**Hand-over after visit to the stroke rehabilitation clinic**

The clinic wants a passive (motorless) hand and wrist orthosis for home training after a stroke. Its patients can close the hand but not open it. The orthosis should help open the wrist, fingers and thumb, and report the movement of each to a computer game. They expect 30 a year, right hand, one adult size first.

**The wearer**
- Wrist to knuckles: 85 mm.
- Girth at the end joints: index and middle finger 59 mm, ring 56, little 53, thumb 71.
- The hand may sit 4 mm too high and too far back after a carer puts the device on.

**What it must do**
- Wrist: free from 50° flexion to 20° extension, and never past 35° extension, even when the wearer leans on it with 4 N m.
- Wrist help at 20° extension: adjustable from 0.25 N m or less to at least 0.6 N m.
- Sideways bending at the wrist blocked, up to 2 N m.
- Fingers: 50° at the knuckle and 70° at the middle joint.
- Help at each straight fingertip, thumb included: up to 10 N, set digit by digit.
- The thumb must follow the hand through the whole wrist range.
- Patients grasp real objects, so keep bulk out of the palm.

**Limits**
- 400 g without cables.
- At most 110 mm above the skin over forearm and wrist.
- Powered from an ordinary USB port, 5 V and 0.15 W.
- Used indoors; sweat and daily wiping. Padding must be renewable.
- A carer must be able to release every pull by hand, without tools.

The maker is a small medical-device workshop with machining, sheet metal, plastics, sewing and electronics benches. Local suppliers offer moulding, casting, printing, heat treatment and coating.

## Design

**What the brief means in loads**

Three cases size the structure: 4 N m of leaning at the end of extension, 2 N m sideways, and 10 N at a straight fingertip. An elastic pull grows as the hand closes, so the closed fist sets the finger springs' stress.

**Letting the wrist keep its own axis**

1. *Two links over the back of the wrist.* A single hinge must sit on the wearer's axis. If it is 4 mm off, the hand part shifts by 2 × 4 × sin 35° = 4.6 mm over the 70° range, against the skin. I put a pivot on the forearm and another on the hand. Their distance varies from 15 mm at 30° extension to 73 mm at 60° flexion, so one rigid link can't join them. Links of 52 and 46 mm reach 98 mm and fold to 6 mm.

2. *Two parallelograms carry the torque.* The links alone leave the hand's angle free. A cord straight to the hand, about 50 mm above the wrist axis, would drag the hand plate back with 0.6 / 0.05 = 12 N. Instead, control links on 18 mm arms carry the hand's angle to a crank on the base pin. The hand receives torque and can still shift in the bending plane.

3. *The stop is on the crank.* Its heel lands on the base at 30° extension. Leaning with 4 N m then puts 270 N in the front control link and about 450 N in the rear one. The rear link is bowed 3.5 mm to clear the channel. Its 5 × 2 mm section sees 450/10 + 450 × 3.5/8.3, about 235 MPa, and an estimated 275 at its knee. That would yield 5052 sheet, so both control links are 7075-T6, hard anodised. With the hand 4 mm high and back, the rear link closes to 15° from its arm, where it lands on the channel: 4,000/(18 × sin 15°) = 860 N, or about 525 MPa at the knee. 7075-T6 yields at about 500.

4. *Channels block sideways bending.* The front channel is 1.5 mm sheet. The rear one is notched for crank and cord, so it is 2 mm. I estimate 84 MPa in it per N m sideways, hence yield near 2.3 N m.

5. *Pins.* The 2.95 mm pin in the clevis spans about 27.5 mm. Leaning bends it with 270 × 27.5/4 = 1,860 N mm, or about 735 MPa, so the pins are hardened 420 stainless. The three main pivots have flanged plastic bushes.

**Wrist pull by choice of knot**

6. A doubled 4 mm shock cord runs from a stop near the elbow to spools on the crank. Its knots lie at 95, 82 and 68 mm of free length. On the last, at 20° extension, each strand is stretched by 40 mm: 2 × 0.65 × 40 = 52 N, at a 14 mm lever, gives 0.73 N m. The first gives about 0.17. The pull reaches 82 N at full flexion. Unhooking the knot releases it. Fingertips alone would hardly hold that, so a red polyester loop, about 220 mm round, is tied into the cord's first knot, the one nearest its free end, and lies toward the elbow. It takes the whole hand, and doesn't stretch as the cord would.

**Opening fingers without hinges beside them**

7. *Leaf and cord in series.* Hinged finger links would need an axis at every joint. A cord alone, from the back of the hand, meets the fingertip at about 16°, so 10 N lifts with only 3 N. A leaf alone can't follow, as the fingertip's eye drops by up to 80 mm and the leaf reaches only 53 mm. So a leaf holds an eyelet above the finger, and an elastic cord runs through it down to a cap.

8. *Cord.* With the leaf sunk under its load, the middle finger's first knot, at 88 mm, gives about 10% stretch and 4 N. The next, at 66 mm, gives about 40% and 10 N, rising to 20 N in a fist.

9. *Leaf.* Spring steel 301, 15 × 0.6 mm. At 10 N it sinks about 7.4 mm of the 8.5 mm above the cap's eye. In a fist it rolls onto a saddle of 75 mm radius, which limits it to about 760 MPa.

10. *Hand plate.* Each leaf can bring 20 N × 53 mm = 1.06 N m to its root, so the plate is 4 mm ABS; the forearm shell is 3 mm. The plate reaches past the knuckles and stops the fingers overextending.

**A thumb that isn't dragged by the wrist**

11. The same leaf and cord stand on a holder that turns freely on a post beside the wrist, from −20° to 125°. I estimate that an open thumb needs 121° at 60° wrist flexion. The cord passes through the post on the hinge's axis, so it hardly turns the holder.

**Reading the movement**

12. A bend sensor lies on each leaf. A potentiometer in line with the base pin reads the rear channel, because the crank is enclosed between the base's cheeks. Its arm floats on a standoff, so linkage play doesn't load the shaft. These six signals and an inertial chip meet on one board, which should draw 30 mA from USB.

**Making 30 a year**

- Shell and hand plate: ABS sheet, cut flat and bent hot over forms. Flats and single curves suit this.
- Channels, base, clevis, crank, links, carrier, riser and thumb holder: laser-cut, folded where needed. Pivot holes are reamed after folding, so that they line up.
- Rails: milled 6061 bar, slotted so that the linkage can be set along the arm.
- Pins, hubs, spools and thumb post: turned.
- Caps, cord stops, saddles, strap loops and box: sintered PA12, which gives four cap sizes without moulds.
- Leaves: laser-cut along the rolling direction, edges brushed.
- Straps and liners: cut webbing, hook tape and foam.
- Bought: potentiometer, bend sensors, cords, bushes, clips, eyelets, inserts, connectors, ties and screws.

**Leads across a moving wrist**

The finger leads run under the carrier, which a 4 mm riser lifts clear of them. They cross the wrist in a loose braided loop, and the thumb has its own. All leads are tied to the shell before the box. Two ties take the tether's pull.

**Assembly and service**

1. Melt the inserts into shell and plate from inside, so that screws draw their flanges onto the plastic.
2. Screw rails, thumb hinge and strap loops to the shell, then fit the stops, and the base on its rail.
3. Build the five leaf units, then the hand plate with riser, carrier and clevis.
4. Grease the long pins. Pin crank and rear channel to the base, and fit the potentiometer. Add front channel, coupler, hand and control links.
5. Fit box and harness, then straps, forearm liner, caps and cords.
6. Set the knots on the wearer and calibrate.

The liners are self-adhesive and peel off. The long pins come out after their clips, and the potentiometer's arm after two screws.

**Check against the brief**

- Wrist range: met, 60° flexion to a stop at 30° extension, for 50° and 20°.
- Leaning with 4 N m: missed by calculation with the hand high and back, as the rear control link yields; it needs a stronger section before release. With the hand in place, links and pins hold by calculation. Whether play, foam and flexing stay within the 5° from the stop to 35° must be worked out, then tested.
- Hand 4 mm high and back: 20° extension should stay free; to be tested.
- Wrist help: the top is met by calculation, 0.73 N m for 0.6. The low end, 0.17 for 0.25, isn't: the 4 mm red loop thickens the first knot, the stop's pocket has only 0.4 mm to spare, and the next knot gives about 0.4 N m. The loop needs a knot of its own, nearer the free end; whether the first knot then seats is to be tested.
- Sideways 2 N m: estimated yield 2.3 N m, with over 5° of twist; to be tested. That is hardly blocked: the rear channel must be stiffened, unless the clinic, still to be asked, allows such give.
- Finger range: met, 60° and 80° for 50° and 70°. The little finger's cord then stretches to about 190% of its 200%, so it will age first.
- Fingertip help: missed on some digits. By calculation it goes from about 4 N to 9 or 10 N, depending on the digit; to be tested on each. The digits at 9 N fall short and need a slightly stiffer cord before release, which must still stretch by 200%; its pull on leaf and root in a fist must be worked out again.
- Thumb following: 4° in hand by estimate; to be tested.
- Palm: met; only the hand strap crosses it, and the caps and their tapes lie on the digits.
- Height: met, about 94 mm above the skin, of 110 allowed.
- Mass: missed. Forearm 247 g, linkage 41, hand 126, thumb 18 and caps 21 make an estimated 453 g. Before release, 53 g must come out, plus whatever the stiffer rear channel and stronger control link add: lighten the rails and cut openings in the forearm shell, then check both for strength; any grams still over are a question for the clinic.
- USB supply: not shown yet. 5 V × 30 mA = 0.15 W is the very limit, and the current is an estimate; add it up from the chips' data sheets, then measure it.
- End-joint girths: met by the four cap sizes, 61, 58, 55 and 74 mm round inside for 59, 56, 53 and 71.
- Wrist to knuckles, 85 mm: met; the hand plate's front edge reaches up to 105 mm from the wrist axis.
- Reporting each movement: sensors are fitted for wrist, fingers and thumb; to be tested.
- Tool-free release: every knot unhooks by hand, but the wrist's pulls with about 50 N on the tightest setting, and 82 N at full flexion. The loop on its tail lets the whole hand lift the knot out and ease the cord back; to be tested with carers.
- Sweat and wiping: to be tested; blackened steel may rust, so the E-clips, spring pins and all screws are stainless.
- Renewable padding: met.

Weak spots: a hand plate that slips 1 mm reads as up to 2° of wrist movement. The leaves turn only about 12° more as a finger closes, so the sensor signal must be measured on the first one. The long pins can turn in bare aluminium, so they go in greased. The changes named above aren't in the model yet: it still has the unlightened rails and forearm shell, the softer finger cord, the weaker rear channel and rear control link, and the red loop in the first knot.

design.py (build123d, millimetres) builds the pieces and their assembly, and ends with product, the parts list, where each made piece names the folder of its shop programs. Its other words: bodies: what moves as one, the first standing still; joins: how the copies of a body hold; joints: a tree, each at 0 in the pose drawn; flexible: thin and springy; stops: copies that meet at the end of a range; loops: pins that close a linkage; springs: their two ends; cables: drawn only; order: each copy with the way it comes from, and how far; show: about six seconds of the product at work; stands: false if it is held, hung or bolted down; mounted: what a wall, door or bench holds; slack: loose by nature, but captive; along: threaded on before the wire is fixed; bends: pressed aside as the other moves; yearly: how many are made in a year; spec: the ratings, loads, sizes and flows of such a product; tools: tool points with their payload. Part 1 of 3:

FILE: design.py
"""Passive orthosis, right hand: elastic cords pull wrist, fingers and thumb open, and sensors report the movement."""
import math

from build123d import *

# Arm axes: x to the fingertips, y to the thumb, z out of the back of the hand; origin on the linkage's base pin.
ARM_RISE, ARM_ROLL, ARM_HEIGHT = 56, 50, 180

# The wearer's joints, degrees from straight
WRIST_EXTENSION, WRIST_FLEXION, MCP_FLEXION, PIP_FLEXION, THUMB_IP_FLEXION = 20, 60, 60, 80, 15
WRIST_AXIS, WRIST_STOP, CORD_STRETCH = Vector(16, 0, -38), 30, 80  # the crank's stop ends extension
DONNING_LIFT = 7  # the linkage reaches its stop with the hand this much too high

# Forearm shell: a C that widens to the elbow; its cone is a run of flats and rounds
SHELL_T, LINER_T, LINER_PROUD = 3, 6, 3.5
SHELL_TOP, SHELL_WRIST, SHELL_ELBOW, SHELL_MIDDLE = -13, -10, -150, 2
SHELL_R = (29.5, 43)  # at the wrist and at the elbow
THUMB_SEAT_SUNK = 1.5  # widens the flat under the thumb rail to the rail's width
SHELL_FLATS = [  # angle from the back, distance at wrist and elbow
    (-12, 31, 44.2), *((a, *(r - THUMB_SEAT_SUNK * (a == 90) for r in SHELL_R)) for a in range(0, 181, 30)), (200, 31.3, 52)]
SHELL_BENDS = [20, 22, 22, 16, 16, 22, 22, 45]
SHELL_BACK_RIM = [(-10, -24, 8), (-158, -38.5, 26)]  # corners: x, y, radius
SHELL_PALM_RIM = [(-10, -36, 12), (-160, -54, 26)]
SHELL_THUMB_SIDE = [(-141, 60), (-10, 60)]

# Rails
RAIL_T, RAIL_W, RAIL_SLOT, RAIL_CORNERS = 5, 19, 3.5, (7, 2)
RAIL_TOP = SHELL_TOP + RAIL_T
RAIL_FRONT, RAIL_SLOT_X, RAIL_SCREWS, RAIL_STOP, RAIL_REAR = -3, (-116, -32), (-50, -78), -138, -145
BASE_SCREWS = (-9, -21)
THUMB_RAIL_W, THUMB_RAIL_CORNER, THUMB_POST_AHEAD = 14, 6, 13
THUMB_SLOT_X, THUMB_SCREWS, THUMB_STOP, THUMB_REAR = (-108, -20), (-60, -74), -131, -138

# Wrist linkage: two parallelograms in series
SHEET, BEND_R = 1.5, 1.5
REAR_SHEET, REAR_BEND_R, RELIEF = 2, 2, 2  # the rear channel is thicker: notched for the crank, it blocks sideways bending
REAR_L, FRONT_L, ARM_L = 52, 46, 18
REAR_ANGLE, FRONT_ANGLE, REAR_ARM_ANGLE, FRONT_ARM_ANGLE, HAND_ANGLE = 90, 121, 128, 59, 12
FLANGE, OUTER_W, END_PLAY = 10, 29, 0.3
BUSH_D, BUSH_L, BUSH_FLANGE, BUSH_T = 4.5, 2, 7.5, 0.75
INNER_W = OUTER_W - 2 * (SHEET + BUSH_T + END_PLAY)
REAR_W, REAR_FLANGE = (size + 2 * (REAR_SHEET - SHEET) for size in (OUTER_W, FLANGE))  # inside, it is as wide as the clevis
REAR_WEB, FRONT_END, NOTCH_W, NOTCH_DEPTH = (7, 43), 3.5, 10, 12
CRANK_NOTCH_W, CRANK_NOTCH_DEPTH = 20, 24
HEEL_R, LINK_BOW, LINK_BOW_W, LINK_BOW_X = 2.5, 3.5, 5, (4, 30)
BASE_REAR, BASE_HEIGHT, CLEVIS_FRONT = -26, 4.5, 21
BASE_SCOOP_X, BASE_SCOOP_R = -8.5, 4  # the rear channel's web swings into the cheeks, to 135 degrees
FOLD_STOP, BASE_NOSE_TIP, BASE_NOSE_R = 3, 11, 1  # with the cord off, that web lands on the cheeks' noses at this angle
COUPLER_T, COUPLER_R, COUPLER_HUB_R, CONTROL_T, CONTROL_W = 3, 3.5, 4.5, 2, 6
COUPLER_NECK, COUPLER_BLEND = 5.5, 6
PIN_HOLE, PIN_D, GROOVE_D, GROOVE_W, CLIP_T, PIN_END, PIN_CHAMFER = 3, 2.95, 2.3, 0.65, 0.6, 1, 0.3  # grooves for DIN 6799 2.3
PIN_SEAT = 3.03  # the short pins are pressed into crank and coupler
COUPLER_GRIP, CLIP_PLAY = COUPLER_T + END_PLAY + CONTROL_T, 0.2
CONTROL_Y = COUPLER_GRIP / 2 - CONTROL_T
HUB_COLLAR, HUB_SEAT, HUB_HOLE, HUB_NOSE = 6, 5.06, 5, 4.9  # knurled seat
HUB_L, HUB_SHOULDER = INNER_W - 2 * (SHEET + END_PLAY), CONTROL_Y - END_PLAY

# Wrist potentiometer
POT_D, POT_DEPTH, POT_BUSH, POT_BUSH_L, POT_SHAFT, POT_FLAT, POT_SHAFT_L = 13, 7, 7, 5.5, 4, 3.2, 25  # M7 bush and D shaft
POT_Y, POT_LUGS_ANGLE = -29, -55
POT_BRACKET_T, POT_BRACKET_W, POT_BRACKET_X, POT_BRACKET_Z, POT_BRACKET_SCREW = 2, 9, -10.5, -1.5, -18
POT_ARM_W, POT_ARM_WEB, POT_ARM_Y, POT_ARM_END, DRIVE_R, DRIVE_SKEW = 10, 9, -39, 22.5, 17, -3
DRIVE_D, DRIVE_L, DRIVE_PLAY, DRIVE_SLIDE = 4.2, 5, 0.2, 0.5  # a clinch standoff in the channel drives the arm through a slot
POT_HUB_COLLAR, POT_HUB_COLLAR_L, POT_HUB_SEAT, POT_HUB_HOLE, POT_HUB_NOSE, POT_HUB_STEPS = 9, 4, 6.06, 6, 5.9, (0.6, 2)
SET_SCREW_D, SET_SCREW_L = 2, 3
POT_HOLE, POT_PEG, POT_PEG_D, POT_PEG_HOLE = 7.1, 5.7, 1.5, 1.6  # a peg clocks the body
BRACKET_PIN_D, BRACKET_PIN_L, BRACKET_PIN_X = 2, 4, -23  # a spring pin clocks the bracket

# Hand plate, about the hand pin
CARRIER_TOP, RISER_T = -8, 4
PLATE_TOP = CARRIER_TOP - SHEET - RISER_T
PLATE_T = 4  # thicker than the shell: it bears the roots of four leaves
PLATE_FLAT, PLATE_ARCH, PLATE_BEND = 18, 10, 30  # arched one way only
PLATE_RIM = [(-3, 0), (-1, -18), (5, -32), (16, -41), (34, -45), (54, -43), (69, -33), (81, -16), (87, 4), (85, 24), (77, 39), (62, 46), (40, 47),
    (19, 42), (6, 32), (-1, 17)]
CARRIER_W, CARRIER_REAR, CARRIER_FRONT, CARRIER_R, CARRIER_SLOT = 68, -1, 56, 27, (4.5, 23)
CLEVIS_SCREWS = (5.5, 17)
RISER_SCREWS, RISER_R, RISER_WAIST, RISER_NOSE_W = [(8, 9), (8, -9), (31, 0)], 6, 13, 11
STOP_X, STOP_PITCH = 32.5, 19

# Cord stop
STOP_W, STOP_L, STOP_H, STOP_TAB, STOP_CHEEK, STOP_HEEL, STOP_WALL, STOP_SHOULDER, STOP_POCKET = 11, 22.5, 12, 3.5, 10, 6, 3.5, 14, 7
CORD_D, CORD_Z, KNOT_D, KNOT_L, STOP_THROAT, SPARE_CORD_D = 2.5, 8, 5.5, 4.5, 2, 3
FINGER_KNOTS = [(86, 66), (88, 66), (84, 64), (76, 58)]  # free length of cord up to each knot
THUMB_KNOTS, WRIST_KNOTS = (180, 155, 138), (95, 82, 68)
SPARE_STOP = (-61, -18, 183)  # x, y, heading

# Wrist cord: doubled, with a strand on a spool on each side of crank and control link
WRIST_CORD_D, WRIST_CORD_TAUT, WRIST_KNOT_D, WRIST_KNOT_L = 4, 3.2, 11, 9
WRIST_STOP_W, WRIST_STOP_H, WRIST_STOP_WALL, WRIST_STOP_THROAT = 15, 13.5, 5, 2.4
SPOOL_D, SPOOL_ROOT, SPOOL_W, SPOOL_GROOVE, SPOOL_BORE, SPOOL_PLAY = 10, 5, 4.6, 3.4, 3.1, 0.1
FERRULE_AT, FERRULE_L, FERRULE_W = 10, 6, 7
WRIST_CORD_Y = (COUPLER_GRIP + SPOOL_W) / 2 + SPOOL_PLAY
CRANK_GRIP = 2 * WRIST_CORD_Y + SPOOL_W

# Leaf springs: one holds 10 N clear of the straight finger's cap; in a fist it rolls onto its saddle, whose radius holds it under 800 MPa
LEAF_T, LEAF_NARROW, LEAF_WIDE, LEAF_EYELET, LEAF_TIP, LEAF_TAIL = 0.6, 5, 10, 53, 78, -7
SADDLE_T, SADDLE_R, SADDLE_FROM, SADDLE_NOSE = 3.6, 75, 4.5, 20
COVER_WALL, COVER_FROM, COVER_TIP = 0.4, 5, 80.5
SENSOR_W, SENSOR_T, SENSOR_L, SENSOR_EDGE, TAPE_T = 6.3, 0.45, 70, 3.6, 0.15
FILM_L, TERMINAL_W, TERMINAL_T = LEAF_TAIL + SENSOR_L - COVER_FROM, 5.2, 1.6
STACK_T = LEAF_T + TAPE_T + SENSOR_T
STACK_MIDDLE = (STACK_T - LEAF_T) / 2
EYELET_HOLE, EYELET_RIM, EYELET_PUNCH, EYELET_ROLL = 4, 7.5, 4.4, 0.55
DIGITS = ["index", "middle", "ring", "little", "thumb"]
FINGERS = [(75.5, 29.5, 18, 6), (79, 8, 4, 8), (73.5, -12, -10, 4), (63, -30, -13, -1)]  # root x, y, heading of leaf and of cap
SENSOR_SIDE = [-1, 1, 1, -1, -1]

# Digit caps, from the top of the rear rim
CAP_ROWS = [  # x, half width, top, bottom
    (0, 10.5, 0, -20), (6, 10.5, 0, -19.8), (12, 10.5, 0, -19.5), (18, 10.3, -0.1, -18.9), (24, 10, -0.3, -18),
    (30, 9.3, -0.7, -16.5), (35, 8.1, -1.3, -14.5), (39, 6.2, -2.1, -12), (41.3, 3.6, -3.6, -9.4), (42, 1.2, -5.4, -7.4)]
CAP_WALL, CAP_BRIDGE, CAP_RIM_Z, CAP_HEEL, CAP_HEEL_Z, CAP_SLOT_Z = 1.2, 24, -5, 15, -13.5, -9.5
CAP_EYE, CAP_EYE_R, CAP_EYE_HOLE, CAP_EYE_T = (16, 0, 3), 3.2, 3, 2.4
CAP_EYELETS = [(17.5, 0.5, 16), (12.5, 2.5, 16), (14.5, 0, 16), (17.5, 4, 16), (16, 3, 16)]  # where each leaf's eyelet stands over its cap
CAP_KNUCKLE = (-8, 0, -10)  # the wearer's middle finger joint
CAP_STRAP_W, CAP_STRAP_T, CAP_STRAP_X = 10, 0.8, 7.5
# Graded across: the bore at the end joint is 61 mm round for index and middle finger, 58 for the ring finger, 55 for the little one, 74 for the thumb
FINGER_CAP_SIZE, RING_CAP_SIZE, LITTLE_CAP_SIZE, THUMB_CAP_SIZE = 1.1, 1.05, 1, 1.3

# Straps of loop webbing: screwed down at one end, folded back through a loop, and closed by the hook tab on the tail
STRAP_T, FOREARM_STRAP_W, HAND_STRAP_W = 1.5, 38, 25
LOOP_BOSS, LOOP_SLOT, LOOP_BAR, LOOP_END = 7, (9.5, 12.5), 17.6, 4.5
LOOP_H, LOOP_PLATE_T, LOOP_PLATE_FROM, LOOP_CHEEK_H, LOOP_COLLAR = 5, 4.4, 3, 6.4, 5.6
HAND_LOOP_BEVEL = (4, 2.6)  # from the screw, and the height left at the boss's edge: the carrier's outer nut slides over it
HOOK_T, HOOK_MARGIN, HOOK_FROM, FOLD_GAP = 0.8, 1.5, 4, 1
FOREARM_LOOPS, LOOP_HEADING, HAND_LOOP = [(-44.5, -21.5), (-124.5, -28.5)], 7, (27.5, -36, -5)
STRAP_LEADS, STRAP_LEAD_DEPTH = (8, 5, 12), (-4, -28)  # each strap slants to the fingers between these depths
WRIST_STRAP_RUN = [(27, -16), (35, -31), (35, -45), (52, -80)]  # outward and up from the loop's screw: shoulder, belly, rim, tail
ELBOW_STRAP_RUN = [(30, -20), (40, -42), (39.5, -60), (48, -86)]
HAND_STRAP_RUN = [(17.6, -14), (13, -29), (-20, -42), (-70, -50), (-89, -34), (-88, -20)]  # across the palm
WRIST_STRAP_BENDS, ELBOW_STRAP_BENDS = [5, 20, 40, 5, 1.5, 1.5, 5, 40, 20], [5, 30, 50, 5, 1.5, 1.5, 5, 50, 30]
HAND_STRAP_RETURN = [(13, -29.6), (-5, -36.7)]
HAND_STRAP_BENDS = [4, 12, 30, 60, 14, 12, 5, 1.5, 1.5, 5, 13, 13]
FOREARM_STRAP_LAP, HAND_STRAP_LAP, STRAP_EYE_FROM_END, TAIL_W, TAIL_L = 25, 19, 6, 16, 24

# Thumb hinge, about its post
HOLDER_T, HOLDER_W, HOLDER_BEND_X, HOLDER_BEND_R, HOLDER_ANGLE, HOLDER_SCREW, HOLDER_END = 3, 13, 12, 4, 50, 13, 19
HOLDER_EAR = (22, -12)  # on the tongue: the hole for the lead's tie
THUMB_HUB_L, THUMB_HUB_COLLAR, THUMB_HUB_SEAT, THUMB_HUB_HOLE, THUMB_HUB_NOSE, THUMB_HUB_LEAD = 9, 11, 8.06, 8, 7.9, 0.7
POST_HEAD, POST_HEAD_H, POST_JOURNAL, POST_HOLE, POST_CORD = 10, 8, 5.95, 6, 4
POST_THREAD, POST_DRILL, POST_SUNK = 6.5, 8.5, 0.2
THRUST_D, THRUST_BORE, THRUST_T = 11, 6.2, 0.5
POST_NECK, POST_CHAMFER = THUMB_HUB_L + 2 * THRUST_T + END_PLAY, 1.5
POST_CORD_Z = POST_NECK + 3.5
THUMB_PIN_D, THUMB_PIN_L, THUMB_PIN_R, THUMB_PIN_ANGLE, THUMB_SLOT_W = 2.5, 8, 8.5, 210, 3.2
THUMB_RANGE, THUMB_ANGLE, THUMB_OPEN = (-20, 125), 20, 28  # it also follows the wrist: the open thumb needs 121 at full flexion

# Sensor box
BOX_X, BOX_L, BOX_W, BOX_H, BOX_WALL, BOX_CHAMFER = -117, 40, 28, 16, 2, 3
BOARD_Z, BOARD_T, BOARD_L, BOARD_W, BOARD_CORNER, BOARD_HOLE = 7, 1.6, 35, 23, 1, 2.5
BOX_SEAM = BOARD_Z + BOARD_T
BOX_SCREWS, BOX_SEAT, BOX_EARS, BOX_EAR_W = [(-14, -8), (6, 8)], 3.5, (-24, 24), 10
BOX_SCREW_BOSS, BOX_TONGUE, LID_BOSS, LID_PILOT, LID_PLAY = 7.4, 1.2, 5.4, 1.7, 0.3
SOCKET_W, SOCKET_H, SOCKET_L, SOCKET_X, PLUG_L, PLUG_IN = 18.3, 4.3, 4.1, 16.7, 5.7, 3.1  # JST GH, 12 ways
BAY_X, BAY_W, BAY_WALL = 13, SOCKET_W + 0.8, 1.2  # the lid leaves the plug's latch open to a finger

# Harness: each sleeve and lead is tied down through two holes
TIE_W, TIE_T, TIE_HOLE = 2.5, 1, 3.2
HAND_SLEEVE, HAND_SLEEVE_AT = (12.6, 3.8, 12), (17, 30, 160)  # width, height, length; x, y, heading
ARM_SLEEVE, ARM_SLEEVE_X, ARM_SLEEVE_HEADING = (14, 11, 16), -72, -35  # it aims the tether past the box
BRAID_BUNDLE, BRAID_TIE_X, BRAID_HEADING, TETHER_TIES_X = (11, 6), -43, 205, (-120, -134)
POT_LEAD_D, POT_LEAD_LIFT, POT_TIE_AT, POT_TIE_SPREAD, NARROW_TIE = 3, 2, (-27, -17, 100), 9, 5.4
LEAD_SLEEVE_X = (28, 42)  # from and to along the thumb's leaf
PLUG_SLEEVE = (13.5, 4.4, 7)  # width, height, length
LEAD_D, STRAND_D, TETHER_D = 2.2, 2.8, 7
LEAD_ON_LEAF = STACK_MIDDLE + STACK_T / 2 + COVER_WALL + LEAD_D / 2
USB_AT = (-150, 110, 0)

M3_CLEAR, CSK_D, CSK_DEPTH, CSK_SUNK, WASHER_T, CLINCH_HOLE = 3.4, 6.72, 1.86, 0.5, 0.8, 4.2
RAIL_WASHER_T, RAIL_WASHER_D, RAISED_D, RAISED_DOME = 0.5, 7, 5.5, 0.7
# Inserts go in from the inside, so that a screw draws the flange onto the shell; the knurl is 0.4 over the hole, and melts into it
INSERT_D, INSERT_FLANGE, INSERT_FLANGE_T = 4, 7.5, 0.8
UP = (Align.CENTER, Align.CENTER, Align.MIN)
DOWN = (Align.CENTER, Align.CENTER, Align.MAX)


def polar(length, angle):
    return Vector(length * math.cos(math.radians(angle)), 0, length * math.sin(math.radians(angle)))


def along(point, angle):
    """A link's place: x runs from the point at that angle, in the bending plane."""
    return Pos(point) * Rot(0, -angle, 0)


def at(place, *point):
    return (place * Pos(*point)).position


def way(place, *direction):
    return (at(place, *direction) - place.position).normalized()


def meet(plane, point, direction):
    """Where a line meets a plane."""
    point, direction = Vector(point), Vector(direction)
    return point + direction * ((plane.origin - point).dot(plane.z_dir) / direction.dot(plane.z_dir))


def seat(plane, x, y, heading=0):
    """A place on a sloping flat, over the point x, y."""
    origin = meet(plane, (x, y, 0), (0, 0, 1))
    ahead = meet(plane, origin + Vector(1, 0, 0).rotate(Axis.Z, heading), (0, 0, 1))
    return Plane(origin, ahead - origin, plane.z_dir).location


def round_outline(*circles):
    """The face that a taut band makes round circles (x, y, radius), given anticlockwise."""
    spans = []
    for (x0, y0, r0), (x1, y1, r1) in zip(circles, circles[1:] + circles[:1]):
        out = math.atan2(y1 - y0, x1 - x0) - math.acos((r0 - r1) / math.hypot(x1 - x0, y1 - y0))
        spans.append([Vector(x + r * math.cos(out), y + r * math.sin(out)) for x, y, r in ((x0, y0, r0), (x1, y1, r1))])
    edges = [Edge.make_line(a, b) for a, b in spans]
    edges += [Edge.make_tangent_arc(b, b - a, c) for (a, b), (c, _) in zip(spans, spans[1:] + spans[:1]) if (c - b).length > 1e-6]
    return Face(Wire(edges))


def skin(corners, normals, radii, across, reach, keep):
    """A sheet's face: flats from corner to corner, rounded into each other, and trimmed to the solid keep.
    across is the sheet's width direction, and reach how far the untrimmed face runs that way."""
    def line(point, direction):
        return [point + direction * (d / direction.dot(across)) for d in reach]

    def square(normal):
        return across - normal * normal.dot(across)

    rims, faces = [line(corners[0], square(normals[0]))], []
    for k, radius in enumerate(radii):
        corner, axis = corners[k + 1], normals[k].cross(normals[k + 1]).normalized()
        runs = [corner - corners[k], corners[k + 2] - corner]
        before, after = ((run - axis * run.dot(axis)).normalized() for run in runs)
        back = radius * math.tan(math.radians(before.get_angle(after)) / 2)
        start, end = corner - before * back, corner + after * back
        near, far = line(Vector(), axis)
        arc = Edge.make_tangent_arc(start + near, before, end + near)
        faces.append(Face.extrude(arc, far - near))
        rims += [line(start, axis), line(end, axis)]
    rims.append(line(corners[-1], square(normals[-1])))
    faces += [Face(Wire.make_polygon([*a, *b[::-1]])) for a, b in zip(rims[::2], rims[1::2])]
    return Shell([piece for face in faces for piece in (ShapeList([face]) if keep is None else (Sketch([face]) & keep).faces())])


def inward(face, normal, thickness):
    """The amount that thickens a skin against the normal of one of its flats."""
    flat = max(face.faces().filter_by(GeomType.PLANE), key=lambda f: abs(f.normal_at().dot(normal)))
    return -math.copysign(thickness, flat.normal_at().dot(normal))


def shell_flat(k, depth=0):
    """The plane of the shell's flat k, depth under its outside; the origin lies at the wrist end."""
    angle, *distances = SHELL_FLATS[k]
    out = Vector(0, math.sin(math.radians(angle)), math.cos(math.radians(angle)))
    wrist, elbow = (Vector(x, SHELL_MIDDLE, SHELL_TOP - r) + out * d for x, r, d in zip((SHELL_WRIST, SHELL_ELBOW), SHELL_R, distances))
    ahead = (wrist - elbow).normalized()
    return Plane(wrist, ahead, ahead.cross(out.cross(Vector(1, 0, 0)))).offset(-depth)


def plate_flat(side, depth=0):
    """The plane of the hand plate's middle flat (0), thumb side (1) or little-finger side (-1)."""
    return Plane(Pos(0, side * PLATE_FLAT, PLATE_TOP) * Rot(-side * PLATE_ARCH, 0, 0)).offset(-depth)


def plate_seat(x, y, heading=0):
    return seat(plate_flat(round(math.copysign(abs(y) > PLATE_FLAT, y))), x, y, heading)


def chain(flats, x, lip):
    """The corners of a run of flats in the section at x; the first and the last flat are lip long."""
    runs = [Vector(1, 0, 0).cross(flat.z_dir).normalized() for flat in flats]
    corners = [meet(b, a.origin + a.x_dir * ((x - a.origin.X) / a.x_dir.X), run) for a, b, run in zip(flats, flats[1:], runs)]
    return [corners[0] + runs[0] * lip, *corners, corners[-1] - runs[-1] * lip]


# Places, in the arm's axes
WORN = Pos(0, 0, ARM_HEIGHT) * Rot(0, -ARM_RISE, 0) * Rot(ARM_ROLL, 0, 0)
BASE_PIN = Vector()
MIDDLE_PIN = polar(REAR_L, REAR_ANGLE)
HAND_PIN = MIDDLE_PIN - polar(FRONT_L, FRONT_ANGLE)
REAR_ARM, FRONT_ARM = polar(ARM_L, REAR_ARM_ANGLE), polar(ARM_L, FRONT_ARM_ANGLE)
CLEVIS_ARM = polar(ARM_L, FRONT_ARM_ANGLE - HAND_ANGLE)
CRANK_HEEL = Vector(sum(BASE_SCREWS) / 2, RAIL_TOP + SHEET + HEEL_R).rotate(Axis.Z, HAND_ANGLE - WRIST_STOP - REAR_ARM_ANGLE)
COUPLER_PINS, CRANK_PINS = [(FRONT_ARM.X, FRONT_ARM.Z), (REAR_ARM.X, REAR_ARM.Z)], [(ARM_L, 0)]
HAND = along(HAND_PIN, HAND_ANGLE)
REAR = along(BASE_PIN, REAR_ANGLE)
TO_THUMB, TO_LITTLE, OVER = Rot(-90, 0, 0), Rot(90, 0, 0), Rot(180, 0, 0)
POT = Pos(0, POT_Y, 0) * TO_LITTLE
POT_ARM = along(BASE_PIN, REAR_ANGLE + DRIVE_SKEW)
POT_ARM_FOOT = (SHEET + REAR_SHEET - REAR_W - DRIVE_L) / 2
DRIVE_HOLE = polar(DRIVE_R, DRIVE_SKEW) - Vector(0, REAR_W / 2, 0)
POT_BRACKET_HOLE, BRACKET_PIN = (Vector(x, -INNER_W / 2, POT_BRACKET_Z) for x in (POT_BRACKET_SCREW, BRACKET_PIN_X))

LOOP_SEATS = [seat(shell_flat(0), x, y, LOOP_HEADING) for x, y in FOREARM_LOOPS]
SPARE_SEAT = seat(shell_flat(0), *SPARE_STOP)
BOX = shell_flat(2).location * Pos(BOX_X - SHELL_WRIST, 0, 0)
THUMB_RAIL = shell_flat(4).location * Pos(THUMB_POST_AHEAD, 0, RAIL_T)
HOLDER = THUMB_RAIL * Pos(0, 0, THRUST_T) * Rot(0, 0, THUMB_ANGLE)
TONGUE = Pos(HOLDER_BEND_X, 0, HOLDER_T) * Rot(0, -HOLDER_ANGLE, 0)
THUMB_PIN = Vector(THUMB_PIN_R, 0, 0).rotate(Axis.Z, THUMB_PIN_ANGLE)
THUMB_TIE = HOLDER * TONGUE * Pos(HOLDER_EAR) * Pos(0, -NARROW_TIE / 2, 0)
HAND_LOOP_SEAT = plate_seat(*HAND_LOOP)
ROOT_SEATS = [plate_seat(x, y, heading) for x, y, heading, _ in FINGERS]
ROOTS = [*(HAND * root for root in ROOT_SEATS), HOLDER * TONGUE * Pos(HOLDER_SCREW, 0, 0)]
LEAVES = [root * Pos(0, 0, SADDLE_T + LEAF_T / 2) for root in ROOTS]
CAPS = [Pos(at(leaf, LEAF_EYELET, 0, 0)) * Rot(0, -HAND_ANGLE, 0) * Rot(0, 0, finger[3]) * Pos(-Vector(over))
    for leaf, finger, over in zip(LEAVES, FINGERS, CAP_EYELETS)]
CAPS.append(LEAVES[4] * Pos(LEAF_EYELET, 0, 0) * Pos(-Vector(CAP_EYELETS[4])))
STOP_YS = [k * STOP_PITCH for k in (1.5, 0.5, -0.5, -1.5)]
STOPS = [*(HAND * Pos(STOP_X, y, CARRIER_TOP) for y in STOP_YS), THUMB_RAIL * Pos(THUMB_STOP, 0, 0), Pos(RAIL_STOP, 0, RAIL_TOP), SPARE_SEAT]
WRIST_CORD_RUN = REAR_ARM - at(STOPS[5], STOP_L + 0.3, 0, CORD_Z)


def strap_path(loop, lead, run, flat, lap, layers):
    """Corners of a strap in its loop's axes: from its screw on the flat, round the arm, up through the loop and back over itself."""
    anchor = Plane(loop.inverse() * flat.location)
    points = [Vector(lead, -out, up) for out, up in run]
    rim = meet(anchor, points[-1], points[-1] - points[-2])
    onward = anchor.z_dir.cross(Vector(1, 0, 0)).normalized()
    start = rim + onward * math.copysign(lap, onward.dot(Vector(0, -rim.Y - 10, 0)))
    over = [Vector(lead, -out, up) for out, up in ((LOOP_SLOT[1], -3), (LOOP_SLOT[1], LOOP_H), (LOOP_BAR, LOOP_H), (LOOP_BAR, -3))]
    back = [Vector(lead, -out - FOLD_GAP, up) for out, up in layers]
    return [start, rim, *points[-2::-1], *over, *back], anchor


STRAP_PATHS = [
    strap_path(LOOP_SEATS[0], STRAP_LEADS[0], WRIST_STRAP_RUN[:3], shell_flat(8, -STRAP_T), FOREARM_STRAP_LAP,
        [*WRIST_STRAP_RUN[:2], WRIST_STRAP_RUN[3]]),
    strap_path(LOOP_SEATS[1], STRAP_LEADS[1], ELBOW_STRAP_RUN[:3], shell_flat(8, -STRAP_T), FOREARM_STRAP_LAP,
        [*ELBOW_STRAP_RUN[:2], ELBOW_STRAP_RUN[3]]),
    strap_path(HAND_LOOP_SEAT, STRAP_LEADS[2], HAND_STRAP_RUN, plate_flat(1, -STRAP_T), HAND_STRAP_LAP, [HAND_STRAP_RUN[0], *HAND_STRAP_RETURN]),
]
STRAP_EYES = [Plane(corners[0] + (corners[1] - corners[0]).normalized() * STRAP_EYE_FROM_END, corners[1] - corners[0], anchor.z_dir).location
    for corners, anchor in STRAP_PATHS]
STRAP_LOOPS = [*LOOP_SEATS, HAND * HAND_LOOP_SEAT]
STRAP_SCREWS = [loop * eye for loop, eye in zip(STRAP_LOOPS, STRAP_EYES)]
RAIL_SEATS = [*(Pos(x, 0, SHELL_TOP) for x in RAIL_SCREWS), *(THUMB_RAIL * Pos(x, 0, -RAIL_T) for x in THUMB_SCREWS)]
BOX_SEATS = [BOX * Pos(x, 0, 0) for x in BOX_EARS]
SHELL_SEATS = [*RAIL_SEATS, *LOOP_SEATS, SPARE_SEAT, *BOX_SEATS, *(screw * Pos(0, 0, -STRAP_T) for screw in STRAP_SCREWS[:2])]
HAND_TIE = plate_seat(*HAND_SLEEVE_AT)
ARM_TIE = shell_flat(2).location * Pos(ARM_SLEEVE_X - SHELL_WRIST, 0, 0) * Rot(0, 0, ARM_SLEEVE_HEADING)
BRAID_TIE = shell_flat(2).location * Pos(BRAID_TIE_X - SHELL_WRIST, 0, 0) * Rot(0, 0, BRAID_HEADING)
TETHER_TIES = [shell_flat(3).location * Pos(x - SHELL_WRIST, 0, 0) * Rot(0, 0, 180) for x in TETHER_TIES_X]
POT_TIE = seat(shell_flat(0), *POT_TIE_AT)
RISER_SEATS = [Pos(x, y, PLATE_TOP) for x, y in RISER_SCREWS]
PLATE_SEATS = [*RISER_SEATS, *ROOT_SEATS, HAND_LOOP_SEAT, HAND_LOOP_SEAT * STRAP_EYES[2] * Pos(0, 0, -STRAP_T)]


def cuff_skin(depth, proud):
    flats = [shell_flat(k, depth) for k in range(len(SHELL_FLATS))]
    level = SHELL_TOP - SHELL_R[1] + 6
    with BuildPart() as keep:
        for rim, height in ((SHELL_BACK_RIM, 60), (SHELL_PALM_RIM, -70)):
            with BuildSketch(Plane.XY.offset(level)) as plan:
                Polygon(*[corner[:2] for corner in rim][::-1], *SHELL_THUMB_SIDE[::-1], align=None)
                for x, y, radius in rim:
                    fillet(plan.vertices().sort_by_distance((x, y, 0))[0], radius)
                if proud:
                    offset(amount=proud)
            extrude(amount=height, dir=(0, 0, 1))
    corners = chain(flats, (SHELL_WRIST + SHELL_ELBOW) / 2, 60)
    return skin(corners, [flat.z_dir for flat in flats], [r - depth for r in SHELL_BENDS], Vector(1, 0, 0), (-95, 85), keep.part)


def make_forearm_shell():
    outside = cuff_skin(0, 0)
    with BuildPart() as shell:
        thicken(outside, inward(outside, Vector(0, 0, 1), SHELL_T))
        with Locations(*SHELL_SEATS):
            Cylinder(INSERT_D / 2, 3 * SHELL_T, mode=Mode.SUBTRACT)
        ties = [(POT_TIE, POT_TIE_SPREAD), *((tie, NARROW_TIE) for tie in (ARM_TIE, BRAID_TIE, *TETHER_TIES))]
        with Locations(*[tie * Pos(0, side * spread / 2, 0) for tie, spread in ties for side in (-1, 1)]):
            Cylinder(TIE_HOLE / 2, 3 * SHELL_T, mode=Mode.SUBTRACT)
    return shell.part


def make_forearm_liner():
    outside = cuff_skin(SHELL_T, LINER_PROUD)
    with BuildPart() as liner:
        thicken(outside, inward(outside, Vector(0, 0, 1), LINER_T))
    return liner.part


def plate_skin(depth, proud):
    flats = [plate_flat(side, depth) for side in (-1, 0, 1)]
    with BuildPart() as keep:
        with BuildSketch():
            with BuildLine():
                Spline(*PLATE_RIM, periodic=True)
            make_face()
            if proud:
                offset(amount=proud)
        extrude(amount=50, both=True)
    return skin(chain(flats, 0, 45), [flat.z_dir for flat in flats], [PLATE_BEND - depth] * 2, Vector(1, 0, 0), (-20, 100), keep.part)


def make_hand_plate():
    outside = plate_skin(0, 0)
    with BuildPart() as plate:
        thicken(outside, inward(outside, Vector(0, 0, 1), PLATE_T))
        with Locations(*PLATE_SEATS):
            Cylinder(INSERT_D / 2, 3 * PLATE_T, mode=Mode.SUBTRACT)
        with Locations(*[HAND_TIE * Pos(0, side * (HAND_SLEEVE[0] + TIE_T) / 2, 0) for side in (-1, 1)]):
            Cylinder(TIE_HOLE / 2, 3 * PLATE_T, mode=Mode.SUBTRACT)
        with Locations(*[(x, 0, PLATE_TOP) for x in CLEVIS_SCREWS]):  # room for the screws' tips
            Cylinder(INSERT_D / 2, 3 * PLATE_T, mode=Mode.SUBTRACT)
    return plate.part


def make_hand_liner():
    outside = plate_skin(PLATE_T, LINER_PROUD)
    with BuildPart() as liner:
        thicken(outside, inward(outside, Vector(0, 0, 1), LINER_T))
    return liner.part


def strap_skin(k, width, corners, normals, radii):
    """The looped face of a strap, or of a part of it; it slants toward the fingers below its loop."""
    middle = [(0, 20), (0, STRAP_LEAD_DEPTH[0]), (STRAP_LEADS[k], STRAP_LEAD_DEPTH[1]), (STRAP_LEADS[k], -200)]
    with BuildPart() as band:
        with BuildSketch(Plane.XZ.offset(LOOP_BOSS)):
            Polygon(*[(x - width / 2, z) for x, z in middle], *[(x + width / 2, z) for x, z in middle[::-1]], align=None)
        extrude(amount=200)
        with Locations((STRAP_LEADS[k], -LOOP_BOSS, 0)):
            Box(width, 200, 400, align=(Align.CENTER, Align.MIN, Align.CENTER))
    return skin(corners, normals, radii, Vector(1, 0, 0), (-width, width), band.part)


def strap_normals(corners):
    return [(b - a).cross(Vector(1, 0, 0)).normalized() for a, b in zip(corners, corners[1:])]


def taper_tail(corners, width, end_width):
    """A forearm strap's tail tapers, to go through the loop."""
    across = Vector(1, 0, 0)
    with BuildSketch(Plane(corners[-1], across, across.cross(corners[-1] - corners[-2]))) as edges:
        for side in (-1, 1):
            Polygon((side * end_width / 2, 0.1), (side * width / 2, -TAIL_L), (side * width, -TAIL_L), (side * width, 0.1), align=None)
    extrude(edges.sketch, 2 * STRAP_T, both=True, mode=Mode.SUBTRACT)


def strap(k, width, radii):
    corners, anchor = STRAP_PATHS[k]
    outside = strap_skin(k, width, corners, [anchor.z_dir, *strap_normals(corners[1:])], radii)
    with BuildPart() as tape:
        thicken(outside, inward(outside, anchor.z_dir, STRAP_T))
        with Locations(STRAP_EYES[k]):
            Cylinder(M3_CLEAR / 2, 3 * STRAP_T, mode=Mode.SUBTRACT)
        if k < 2:
            taper_tail(corners, width, TAIL_W)
    return tape.part


def hook_tab(k, width, radii):
    """Hook tape, sewn on the face of the tail that folds onto the strap."""
    shoulder, *rest = STRAP_PATHS[k][0][-3:]
    corners = [shoulder + (rest[0] - shoulder).normalized() * HOOK_FROM, *rest]
    normals = strap_normals(corners)
    face = strap_skin(k, width - 2 * HOOK_MARGIN, corners, normals, radii[-1:])
    with BuildPart() as tab:
        thicken(face, -inward(face, normals[-1], HOOK_T))
        if k < 2:
            taper_tail(corners, width - 2 * HOOK_MARGIN, TAIL_W - 2 * HOOK_MARGIN)
    return tab.part


def make_wrist_strap():
    return strap(0, FOREARM_STRAP_W, WRIST_STRAP_BENDS)


def make_elbow_strap():
    return strap(1, FOREARM_STRAP_W, ELBOW_STRAP_BENDS)


def make_hand_strap():
    return strap(2, HAND_STRAP_W, HAND_STRAP_BENDS)


def make_wrist_tab():
    return hook_tab(0, FOREARM_STRAP_W, WRIST_STRAP_BENDS)


def make_elbow_tab():
    return hook_tab(1, FOREARM_STRAP_W, ELBOW_STRAP_BENDS)


def make_hand_tab():
    return hook_tab(2, HAND_STRAP_W, HAND_STRAP_BENDS)


def strap_loop(width):
    half = width / 2 + 0.5
    with BuildPart() as loop:
        with BuildSketch() as plate:
            Circle(LOOP_BOSS)
            with Locations((0, -LOOP_SLOT[0])):
                Rectangle(2 * half, LOOP_SLOT[0] - LOOP_PLATE_FROM, align=(Align.CENTER, Align.MIN))
            fillet(plate.vertices().filter_by(lambda v: abs(v.Y + LOOP_PLATE_FROM) < 0.01 and abs(v.X) < LOOP_BOSS), 4)
        extrude(amount=LOOP_PLATE_T)
        Cylinder(LOOP_COLLAR, LOOP_H, align=UP)  # a raised collar round the screw
        fillet(loop.edges().sort_by(Axis.Z)[-1], 0.3)
        with BuildSketch(Plane.YZ):  # the bar that the strap folds over
            with Locations((-(LOOP_SLOT[1] + LOOP_BAR) / 2, LOOP_H / 2)):
                RectangleRounded(LOOP_BAR - LOOP_SLOT[1], LOOP_H, 1.5)
        extrude(amount=half + 1, both=True)
        with BuildPart() as cheeks:
            with BuildSketch():
                with Locations(*[(side * (half + LOOP_END / 2 - 0.2), -(LOOP_BAR + LOOP_PLATE_FROM) / 2) for side in (-1, 1)]):
                    RectangleRounded(LOOP_END, LOOP_BAR - LOOP_PLATE_FROM + 2, 1.8)
            extrude(amount=LOOP_CHEEK_H)
            fillet(cheeks.edges().group_by(Axis.Z)[-1], 1.3)
        with Locations((0, 0, LOOP_H)):
            CounterSinkHole(M3_CLEAR / 2, CSK_D / 2 + CSK_SUNK, counter_sink_angle=90)
    return loop.part


def make_forearm_loop():
    return strap_loop(FOREARM_STRAP_W)


def make_hand_loop():
    start, low = HAND_LOOP_BEVEL
    with BuildPart() as loop:
        add(strap_loop(HAND_STRAP_W))
        with BuildSketch(Plane.YZ):
            Polygon((start, LOOP_H), (LOOP_BOSS, low), (LOOP_BOSS, LOOP_H), align=None)
        extrude(amount=LOOP_BOSS, both=True, mode=Mode.SUBTRACT)
    return loop.part


def make_rail():
    with BuildPart() as rail:
        with BuildSketch() as plan:
            with Locations((RAIL_REAR, 0)):
                Rectangle(RAIL_FRONT - RAIL_REAR, RAIL_W, align=(Align.MIN, Align.CENTER))
            fillet(plan.vertices().group_by(Axis.X)[0], RAIL_CORNERS[0])
            fillet(plan.vertices().group_by(Axis.X)[-1], RAIL_CORNERS[1])
            with Locations((sum(RAIL_SLOT_X) / 2, 0)):
                SlotCenterToCenter(RAIL_SLOT_X[1] - RAIL_SLOT_X[0], RAIL_SLOT, mode=Mode.SUBTRACT)
        extrude(amount=-RAIL_T)
        with Locations(*[(x, 0) for x in (*BASE_SCREWS, RAIL_STOP)]):
            Hole(1.5)  # M3
    return rail.part


def make_thumb_rail():
    with BuildPart() as rail:
        with BuildSketch():
            with Locations((THUMB_REAR, 0)):
                RectangleRounded(THUMB_RAIL_W / 2 - THUMB_REAR, THUMB_RAIL_W, THUMB_RAIL_CORNER, align=(Align.MIN, Align.CENTER))
            with Locations((sum(THUMB_SLOT_X) / 2, 0)):
                SlotCenterToCenter(THUMB_SLOT_X[1] - THUMB_SLOT_X[0], RAIL_SLOT, mode=Mode.SUBTRACT)
        extrude(amount=-RAIL_T)
        with Locations(Pos(0, 0, -RAIL_T) * OVER):  # the post's screw lies flush toward the wrist
            CounterSinkHole(M3_CLEAR / 2, CSK_D / 2 + POST_SUNK, counter_sink_angle=90)
        with Locations(THUMB_PIN):
            Hole(THUMB_PIN_D / 2)
        with Locations((THUMB_STOP, 0)):
            Hole(1.5)  # M3
    return rail.part


def u_section(width, floor, height, thickness=SHEET, radius=BEND_R):
    """A channel's section in y and z: the outside of its web at floor, its flanges reaching to height."""
    with BuildSketch(mode=Mode.PRIVATE) as section:
        for inset, mode in ((0, Mode.ADD), (thickness, Mode.SUBTRACT)):
            with Locations((0, floor + math.copysign(100, height - floor))):
                RectangleRounded(width - 2 * inset, 200 - 2 * inset, radius + thickness - inset, mode=mode)
        with Locations((0, (floor + height) / 2)):
            Rectangle(2 * width, abs(height - floor), mode=Mode.INTERSECT)
    return section.sketch


def cheeks(outline, width, thickness=SHEET):
    """Both side plates of a channel, from their outline in x and z."""
    for y in (width / 2, thickness - width / 2):
        extrude(Plane.XZ.offset(-y) * outline, thickness, dir=(0, -1, 0))


def pin_holes(d, *points):
    with Locations(*[Pos(point) * TO_THUMB for point in points]):
        Cylinder(d / 2, 2 * OUTER_W, mode=Mode.SUBTRACT)


def make_base():
    root, land = RAIL_TOP + SHEET + BEND_R, REAR_FLANGE / 2 - REAR_SHEET
    with BuildSketch() as nose:  # it stops the rear channel before the pot arm reaches the potentiometer's lugs
        add(round_outline((0, 0, -root), (BASE_NOSE_TIP, land, 0)))
        with Locations((0, land)):
            Rectangle(3 * BASE_NOSE_TIP, FLANGE, align=(Align.CENTER, Align.MIN), mode=Mode.SUBTRACT)
        fillet(nose.vertices().sort_by(Axis.X)[-1], BASE_NOSE_R)
    with BuildSketch() as cheek:
        add(round_outline((BASE_REAR, root, 0), (0, 0, -root), (BASE_REAR + 4, BASE_HEIGHT - 4, 4)))
        add(nose.sketch, rotation=FOLD_STOP)
        fillet(cheek.vertices().sort_by_distance((land, land, 0))[0], BASE_NOSE_R)
        with Locations((BASE_SCOOP_X, BASE_HEIGHT)):
            Circle(BASE_SCOOP_R, mode=Mode.SUBTRACT)
        fillet([v for v in vertices() if abs(v.X - BASE_SCOOP_X) < BASE_SCOOP_R + 0.5 and v.Y > BASE_HEIGHT + 0.05], 2)
    with BuildPart() as base:
        extrude(Plane.YZ * u_section(INNER_W, RAIL_TOP, root), -BASE_REAR, dir=(-1, 0, 0))
        cheeks(cheek.sketch, INNER_W)
        pin_holes(PIN_HOLE, BASE_PIN)
        with Locations(*[(x, 0, RAIL_TOP) for x in BASE_SCREWS]):
            Cylinder(M3_CLEAR / 2, 3 * SHEET, mode=Mode.SUBTRACT)
        for point, d in ((POT_BRACKET_HOLE, CLINCH_HOLE), (BRACKET_PIN, BRACKET_PIN_D)):
            with Locations(Pos(point) * TO_THUMB):
                Cylinder(d / 2, 3 * SHEET, mode=Mode.SUBTRACT)
    return base.part


def lever(outline, pins):
    """A plate on a hub, with an eye for each control link."""
    with BuildPart() as plate:
        extrude(outline, COUPLER_T)
        Hole(HUB_HOLE / 2)
        with Locations(*pins):
            Hole(PIN_HOLE / 2)
    return plate.part


def make_crank():  # its heel lands on the base, between the screws
    eye = (*CRANK_PINS[0], COUPLER_R)
    with BuildSketch() as outline:
        add(round_outline((0, 0, COUPLER_HUB_R), eye))
        add(round_outline(eye, (CRANK_HEEL.X, CRANK_HEEL.Y, HEEL_R)))
        fillet(outline.vertices().sort_by_distance((CRANK_HEEL + Vector(CRANK_PINS[0])) / 2.5)[0], HEEL_R)
    return lever(outline.sketch, CRANK_PINS)


def make_rear_channel():
    half, root = REAR_FLANGE / 2, REAR_FLANGE / 2 - REAR_SHEET - REAR_BEND_R
    with BuildSketch() as flange:
        with Locations((REAR_L / 2, 0)):
            SlotCenterToCenter(REAR_L, REAR_FLANGE)
        with Locations((sum(REAR_WEB) / 2, root)):
            Rectangle(REAR_WEB[1] - REAR_WEB[0] + 2 * RELIEF, half, align=(Align.CENTER, Align.MIN), mode=Mode.SUBTRACT)
        with Locations((REAR_WEB[0] - RELIEF / 2, root), (REAR_WEB[1] + RELIEF / 2, root)):  # bend reliefs
            Circle(RELIEF / 2, mode=Mode.SUBTRACT)
    with BuildPart() as channel:
        cheeks(flange.sketch, REAR_W, REAR_SHEET)
        extrude(Plane.YZ.offset(REAR_WEB[0]) * u_section(REAR_W, half, root, REAR_SHEET, REAR_BEND_R), REAR_WEB[1] - REAR_WEB[0], dir=(1, 0, 0))
        with BuildSketch():  # room for the crank and its cord
            RectangleRounded(2 * CRANK_NOTCH_DEPTH, CRANK_NOTCH_W, 3)
        extrude(amount=FLANGE, mode=Mode.SUBTRACT)
        pin_holes(BUSH_D, (0, 0, 0), (REAR_L, 0, 0))
        with Locations(Pos(DRIVE_HOLE) * TO_THUMB):
            Cylinder(DRIVE_D / 2, 3 * REAR_SHEET, mode=Mode.SUBTRACT)
    return channel.part


def make_front_channel():
    with BuildPart() as channel:
        extrude(Plane.YZ.offset(-FRONT_END) * u_section(INNER_W, -FLANGE / 2, FLANGE / 2), FRONT_L + 2 * FRONT_END, dir=(1, 0, 0))
        fillet(channel.edges().filter_by(Axis.Y).group_by(Axis.Z)[-1], FRONT_END)
        with BuildSketch():  # room for the coupler
            with Locations((FRONT_L, 0)):
                SlotOverall(2 * NOTCH_DEPTH, NOTCH_W)
        extrude(amount=-FLANGE, mode=Mode.SUBTRACT)
        pin_holes(PIN_HOLE, (0, 0, 0), (FRONT_L, 0, 0))
    return channel.part


def make_clevis():
    root, half = CARRIER_TOP + SHEET + BEND_R, FLANGE / 2
    with BuildPart() as clevis:
        extrude(Plane.YZ * u_section(OUTER_W, CARRIER_TOP, root), CLEVIS_FRONT, dir=(1, 0, 0))
        cheeks(round_outline((0, 0, half), (CLEVIS_FRONT, root, 0), (CLEVIS_FRONT - 4, CLEVIS_ARM.Z, 4), (CLEVIS_ARM.X, CLEVIS_ARM.Z, half)), OUTER_W)
        pin_holes(BUSH_D, (0, 0, 0))
        pin_holes(PIN_HOLE, CLEVIS_ARM)
        with Locations(*[(x, 0, CARRIER_TOP) for x in CLEVIS_SCREWS]):
            Cylinder(M3_CLEAR / 2, 3 * SHEET, mode=Mode.SUBTRACT)
    return clevis.part


def make_coupler():
    """Waisted between its hub and its two eyes."""
    neck = (0, COUPLER_NECK, COUPLER_HUB_R)
    with BuildSketch() as outline:
        add(round_outline(neck, *[(*pin, COUPLER_R) for pin in COUPLER_PINS]))
        add(round_outline((0, 0, COUPLER_HUB_R), neck))
        fillet([v for v in vertices() if 0.5 < v.Y < COUPLER_NECK], COUPLER_BLEND)
    return lever(outline.sketch, COUPLER_PINS)


def control_link(outline, length):
    with BuildPart() as link:
        extrude(outline, CONTROL_T)
        with Locations((0, 0), (length, 0)):
            Hole(PIN_HOLE / 2)
    return link.part


def make_rear_control_link():
    """Bowed away from the channel's web and hub; it lands on the web 15 degrees short of the dead centre, so the linkage can't fold over."""
    eyes = [(x, 0, CONTROL_W / 2) for x in (0, REAR_L)]
    knees = [(x, -LINK_BOW, LINK_BOW_W / 2) for x in LINK_BOW_X]
    with BuildSketch() as outline:
        for ends in ((eyes[0], knees[0]), knees, (knees[1], eyes[1])):
            add(round_outline(*ends))
        fillet([v for v in vertices() if abs(v.Y + LINK_BOW - LINK_BOW_W / 2) < 0.01], CONTROL_W)
    return control_link(outline.sketch, REAR_L)


def make_front_control_link():
    with BuildSketch() as outline:
        with Locations((FRONT_L / 2, 0)):
            SlotCenterToCenter(FRONT_L, CONTROL_W)
    return control_link(outline.sketch, FRONT_L)


def groove_from(grip):
    return grip / 2 + CLIP_PLAY


def pin_length(grip):
    return 2 * (groove_from(grip) + GROOVE_W + PIN_END)

def pivot_pin(grip, pressed=False):
    with BuildPart() as pin:
        Cylinder(PIN_D / 2, pin_length(grip))
        chamfer(pin.edges().filter_by(GeomType.CIRCLE), PIN_CHAMFER)
        if pressed:
            with Locations((0, 0, HUB_SHOULDER)):
                Cylinder(PIN_SEAT / 2, COUPLER_T, align=DOWN)
        with BuildSketch(Plane.XZ):
            with Locations(*[(GROOVE_D / 2, side * (groove_from(grip) + GROOVE_W / 2)) for side in (-1, 1)]):
                Rectangle(1, GROOVE_W, align=(Align.MIN, Align.CENTER))
        revolve(axis=Axis.Z, mode=Mode.SUBTRACT)
    return pin.part


def make_long_pin():
    """Hardened: 4 N m against the stop bends the bare one in the clevis with 730 MPa, half of what it bears."""
    return pivot_pin(REAR_W)


def make_crank_pin():
    return pivot_pin(CRANK_GRIP, pressed=True)


def make_coupler_pin():
    return pivot_pin(COUPLER_GRIP, pressed=True)


HUB = {"collar": HUB_COLLAR, "seat": HUB_SEAT, "nose": HUB_NOSE, "bore": PIN_HOLE, "length": HUB_L,
    "steps": (HUB_L / 2 + HUB_SHOULDER - COUPLER_T, HUB_L / 2 + HUB_SHOULDER)}
THUMB_HUB = {"collar": THUMB_HUB_COLLAR, "seat": THUMB_HUB_SEAT, "nose": THUMB_HUB_NOSE, "bore": POST_HOLE, "length": THUMB_HUB_L,
    "steps": (THUMB_HUB_LEAD, HOLDER_T)}
POT_HUB = {"collar": POT_HUB_COLLAR, "seat": POT_HUB_SEAT, "nose": POT_HUB_NOSE, "bore": POT_SHAFT, "length": POT_HUB_STEPS[1] + POT_HUB_COLLAR_L,
    "steps": POT_HUB_STEPS}
SET_SCREW_Z = POT_HUB_STEPS[1] / 2


def knurled_hub(collar, seat, nose, bore, length, steps):
    """Pressed into a plate up to its collar; it keeps the plate square on its pin. steps: from the nose to the seat and to the collar."""
    with BuildPart() as hub:
        for d, start in zip((nose, seat, collar), (0, *steps)):
            with Locations((0, 0, length / 2)):
                Cylinder(d / 2, length - start, align=DOWN)
        ends = hub.edges().filter_by(GeomType.CIRCLE).sort_by(Axis.Z)
        chamfer([ends[0], ends[-1]], PIN_CHAMFER)
        Hole(bore / 2)
    return hub.part


def make_hub():
    return knurled_hub(**HUB)


def make_thumb_hub():  # bears the leaf's tilting moment
    return knurled_hub(**THUMB_HUB)


def make_pot_hub():  # clamps the arm to the potentiometer's shaft
    with BuildPart() as hub:
        add(knurled_hub(**POT_HUB))
        with Locations(Pos(0, 0, SET_SCREW_Z) * Rot(0, -90, 0)):
            Cylinder(SET_SCREW_D / 2, POT_HUB_COLLAR, align=UP, mode=Mode.SUBTRACT)  # M2
    return hub.part


def make_spool():  # keeps the cord's loop off clip and link
    with BuildPart() as spool:
        Cylinder(SPOOL_D / 2, SPOOL_W)
        Cylinder(SPOOL_D, SPOOL_GROOVE, mode=Mode.SUBTRACT)
        Cylinder(SPOOL_ROOT / 2, SPOOL_W)
        Hole(SPOOL_BORE / 2)
    return spool.part


def z_strip(start, web, end, near, far, width, thickness, middle=0):
    """A strip in x and y, bent twice: its foot lies against y = near, its web's inner face on x = web, its leg beyond y = far."""
    step = math.copysign(thickness, start - web)
    with BuildSketch(Plane.XY.offset(middle)) as section:
        Polygon((start, near), (web, near), (web, far), (end, far), (end, far - thickness), (web + step, far - thickness),
            (web + step, near - thickness), (start, near - thickness), align=None)
        for corner, radius in (((web, near), 2), ((web + step, near - thickness), 1), ((web, far), 1), ((web + step, far - thickness), 2)):
            fillet(section.vertices().sort_by_distance(corner)[0], radius * thickness)
    extrude(section.sketch, width / 2, both=True)


POT_BRACKET_HOLES = [(POT_BRACKET_HOLE, M3_CLEAR), (BRACKET_PIN, BRACKET_PIN_D), ((0, POT_Y, 0), POT_HOLE), ((POT_PEG, POT_Y, 0), POT_PEG_HOLE)]


def make_pot_bracket():
    """Its strip lies low and far back, so that arm and channel swing over it."""
    with BuildPart() as bracket:
        z_strip(BASE_REAR, POT_BRACKET_X, 0, POT_BRACKET_HOLE.Y, POT_Y, POT_BRACKET_W, POT_BRACKET_T, POT_BRACKET_Z)
        fillet(bracket.edges().filter_by(Axis.Y).group_by(Axis.X)[0], 4)
        with BuildSketch(Plane.XZ.offset(-POT_Y)):  # the eye for the potentiometer's bush and peg
            add(round_outline((0, 0, POT_BRACKET_W / 2 - POT_BRACKET_Z), (POT_PEG, 0, 2.5)))
        extrude(amount=POT_BRACKET_T)
        for point, d in POT_BRACKET_HOLES:
            with Locations(Pos(point) * TO_LITTLE):
                Cylinder(d / 2, POT_BRACKET_T, align=UP, mode=Mode.SUBTRACT)
    return bracket.part


def make_pot_arm():
    """Carried by the shaft; its foot floats on the channel's standoff, so that the linkage's play puts no load on the potentiometer."""
    with BuildPart() as arm:
        z_strip(POT_ARM_END, POT_ARM_WEB, -POT_ARM_W / 2, POT_ARM_FOOT, POT_ARM_Y, POT_ARM_W, SHEET)
        ends = arm.edges().filter_by(Axis.Y).group_by(Axis.X)
        fillet(ends[0] + ends[-1], 4)
        with BuildSketch(Plane.XZ.offset(-POT_ARM_FOOT)):
            with Locations((DRIVE_R, 0)):
                SlotCenterToCenter(2 * DRIVE_SLIDE, DRIVE_D + DRIVE_PLAY)
        extrude(amount=SHEET, mode=Mode.SUBTRACT)
        with Locations(Pos(0, POT_ARM_Y, 0) * TO_LITTLE):
            Cylinder(POT_HUB_HOLE / 2, SHEET, align=UP, mode=Mode.SUBTRACT)
    return arm.part


def make_carrier():
    with BuildPart() as carrier:
        with BuildSketch() as plan:
            with Locations((CARRIER_REAR, 0)):
                Rectangle(CARRIER_FRONT - CARRIER_REAR, CARRIER_W, align=(Align.MIN, Align.CENTER))
            fillet(plan.vertices().group_by(Axis.X)[0], CARRIER_R)
            fillet(plan.vertices().group_by(Axis.X)[-1], 2)
            with Locations((sum(CARRIER_SLOT) / 2, 0)):
                SlotCenterToCenter(CARRIER_SLOT[1] - CARRIER_SLOT[0], M3_CLEAR, mode=Mode.SUBTRACT)
        extrude(amount=-SHEET)
        with Locations(*[(STOP_X, y) for y in STOP_YS]):
            Hole(CLINCH_HOLE / 2)
    return carrier.part


def make_riser():  # lifts the carrier over the finger leads, and spreads the clevis's load into the plate
    left, right, nose = RISER_SCREWS
    corners = [left, right, (RISER_WAIST, right[1]), (RISER_WAIST, left[1])]
    with BuildPart() as riser:
        with BuildSketch():
            add(round_outline(*[(*corner, RISER_R) for corner in corners]))
            with Locations((CLEVIS_SCREWS[0], 0)):
                Circle(RISER_R)
            with Locations(((RISER_WAIST + nose[0]) / 2, 0)):  # the carrier's inner nuts slide past this nose
                SlotCenterToCenter(nose[0] - RISER_WAIST, RISER_NOSE_W)
            fillet([v for v in vertices() if v.X < RISER_WAIST + 2 * RISER_R and 1 < abs(v.Y) < RISER_R], RISER_T - 1)
        extrude(amount=RISER_T)
        with Locations(*[(x, 0) for x in CLEVIS_SCREWS]):
            Hole(1.5)  # M3
        with Locations(*[(x, y, RISER_T) for x, y in RISER_SCREWS]):
            CounterSinkHole(M3_CLEAR / 2, CSK_D / 2 + CSK_SUNK, counter_sink_angle=90)
    return riser.part


def stop_body(width, height, cheek):
    """A block with a raised front wall, and a tab for its screw."""
    with BuildPart(mode=Mode.PRIVATE) as body:
        with BuildSketch(Plane.XZ):
            Polygon((STOP_HEEL - 1, 0), (STOP_L, 0), (STOP_L, height), (STOP_L - STOP_WALL, height), (STOP_L - STOP_WALL - 1.5, cheek + 0.5),
                (STOP_HEEL + 1, cheek), (STOP_HEEL - 1, STOP_TAB), align=None)
        extrude(amount=width / 2, both=True)
        fillet([e for e in body.edges() if e.center().Z > STOP_TAB + 0.1 and abs(e.center().Y) > 1], 1)
        with BuildSketch():
            add(round_outline((0, 0, STOP_W / 2), (STOP_HEEL + 1, 0, width / 2)))
        extrude(amount=STOP_TAB)
        with Locations((0, 0, STOP_TAB)):
            CounterSinkHole(M3_CLEAR / 2, CSK_D / 2 + CSK_SUNK, counter_sink_angle=90)
    return body.part


def fairlead(width, height, throat, wall):
    """The window in a stop's front wall; a stretched cord slips in through its throat."""
    with BuildSketch(Plane.YZ.offset(STOP_L)) as window:
        with Locations((0, CORD_Z)):
            SlotOverall(width, height)
            Rectangle(throat, STOP_H, align=(Align.CENTER, Align.MIN))
    extrude(window.sketch, -wall, mode=Mode.SUBTRACT)


def make_cord_stop():
    with BuildPart() as stop:
        add(stop_body(STOP_W, STOP_H, STOP_CHEEK))
        with BuildSketch(Plane.XY.offset(CORD_Z - KNOT_D / 2)):  # the knot's pocket, and the slot that it can't pass
            Rectangle(STOP_SHOULDER, STOP_POCKET, align=(Align.MIN, Align.CENTER))
            Rectangle(STOP_L - STOP_WALL, CORD_D + 0.3, align=(Align.MIN, Align.CENTER))
        extrude(amount=STOP_H, mode=Mode.SUBTRACT)
        fairlead(2 * CORD_D + 1, CORD_D + 1, STOP_THROAT, STOP_WALL)
    return stop.part
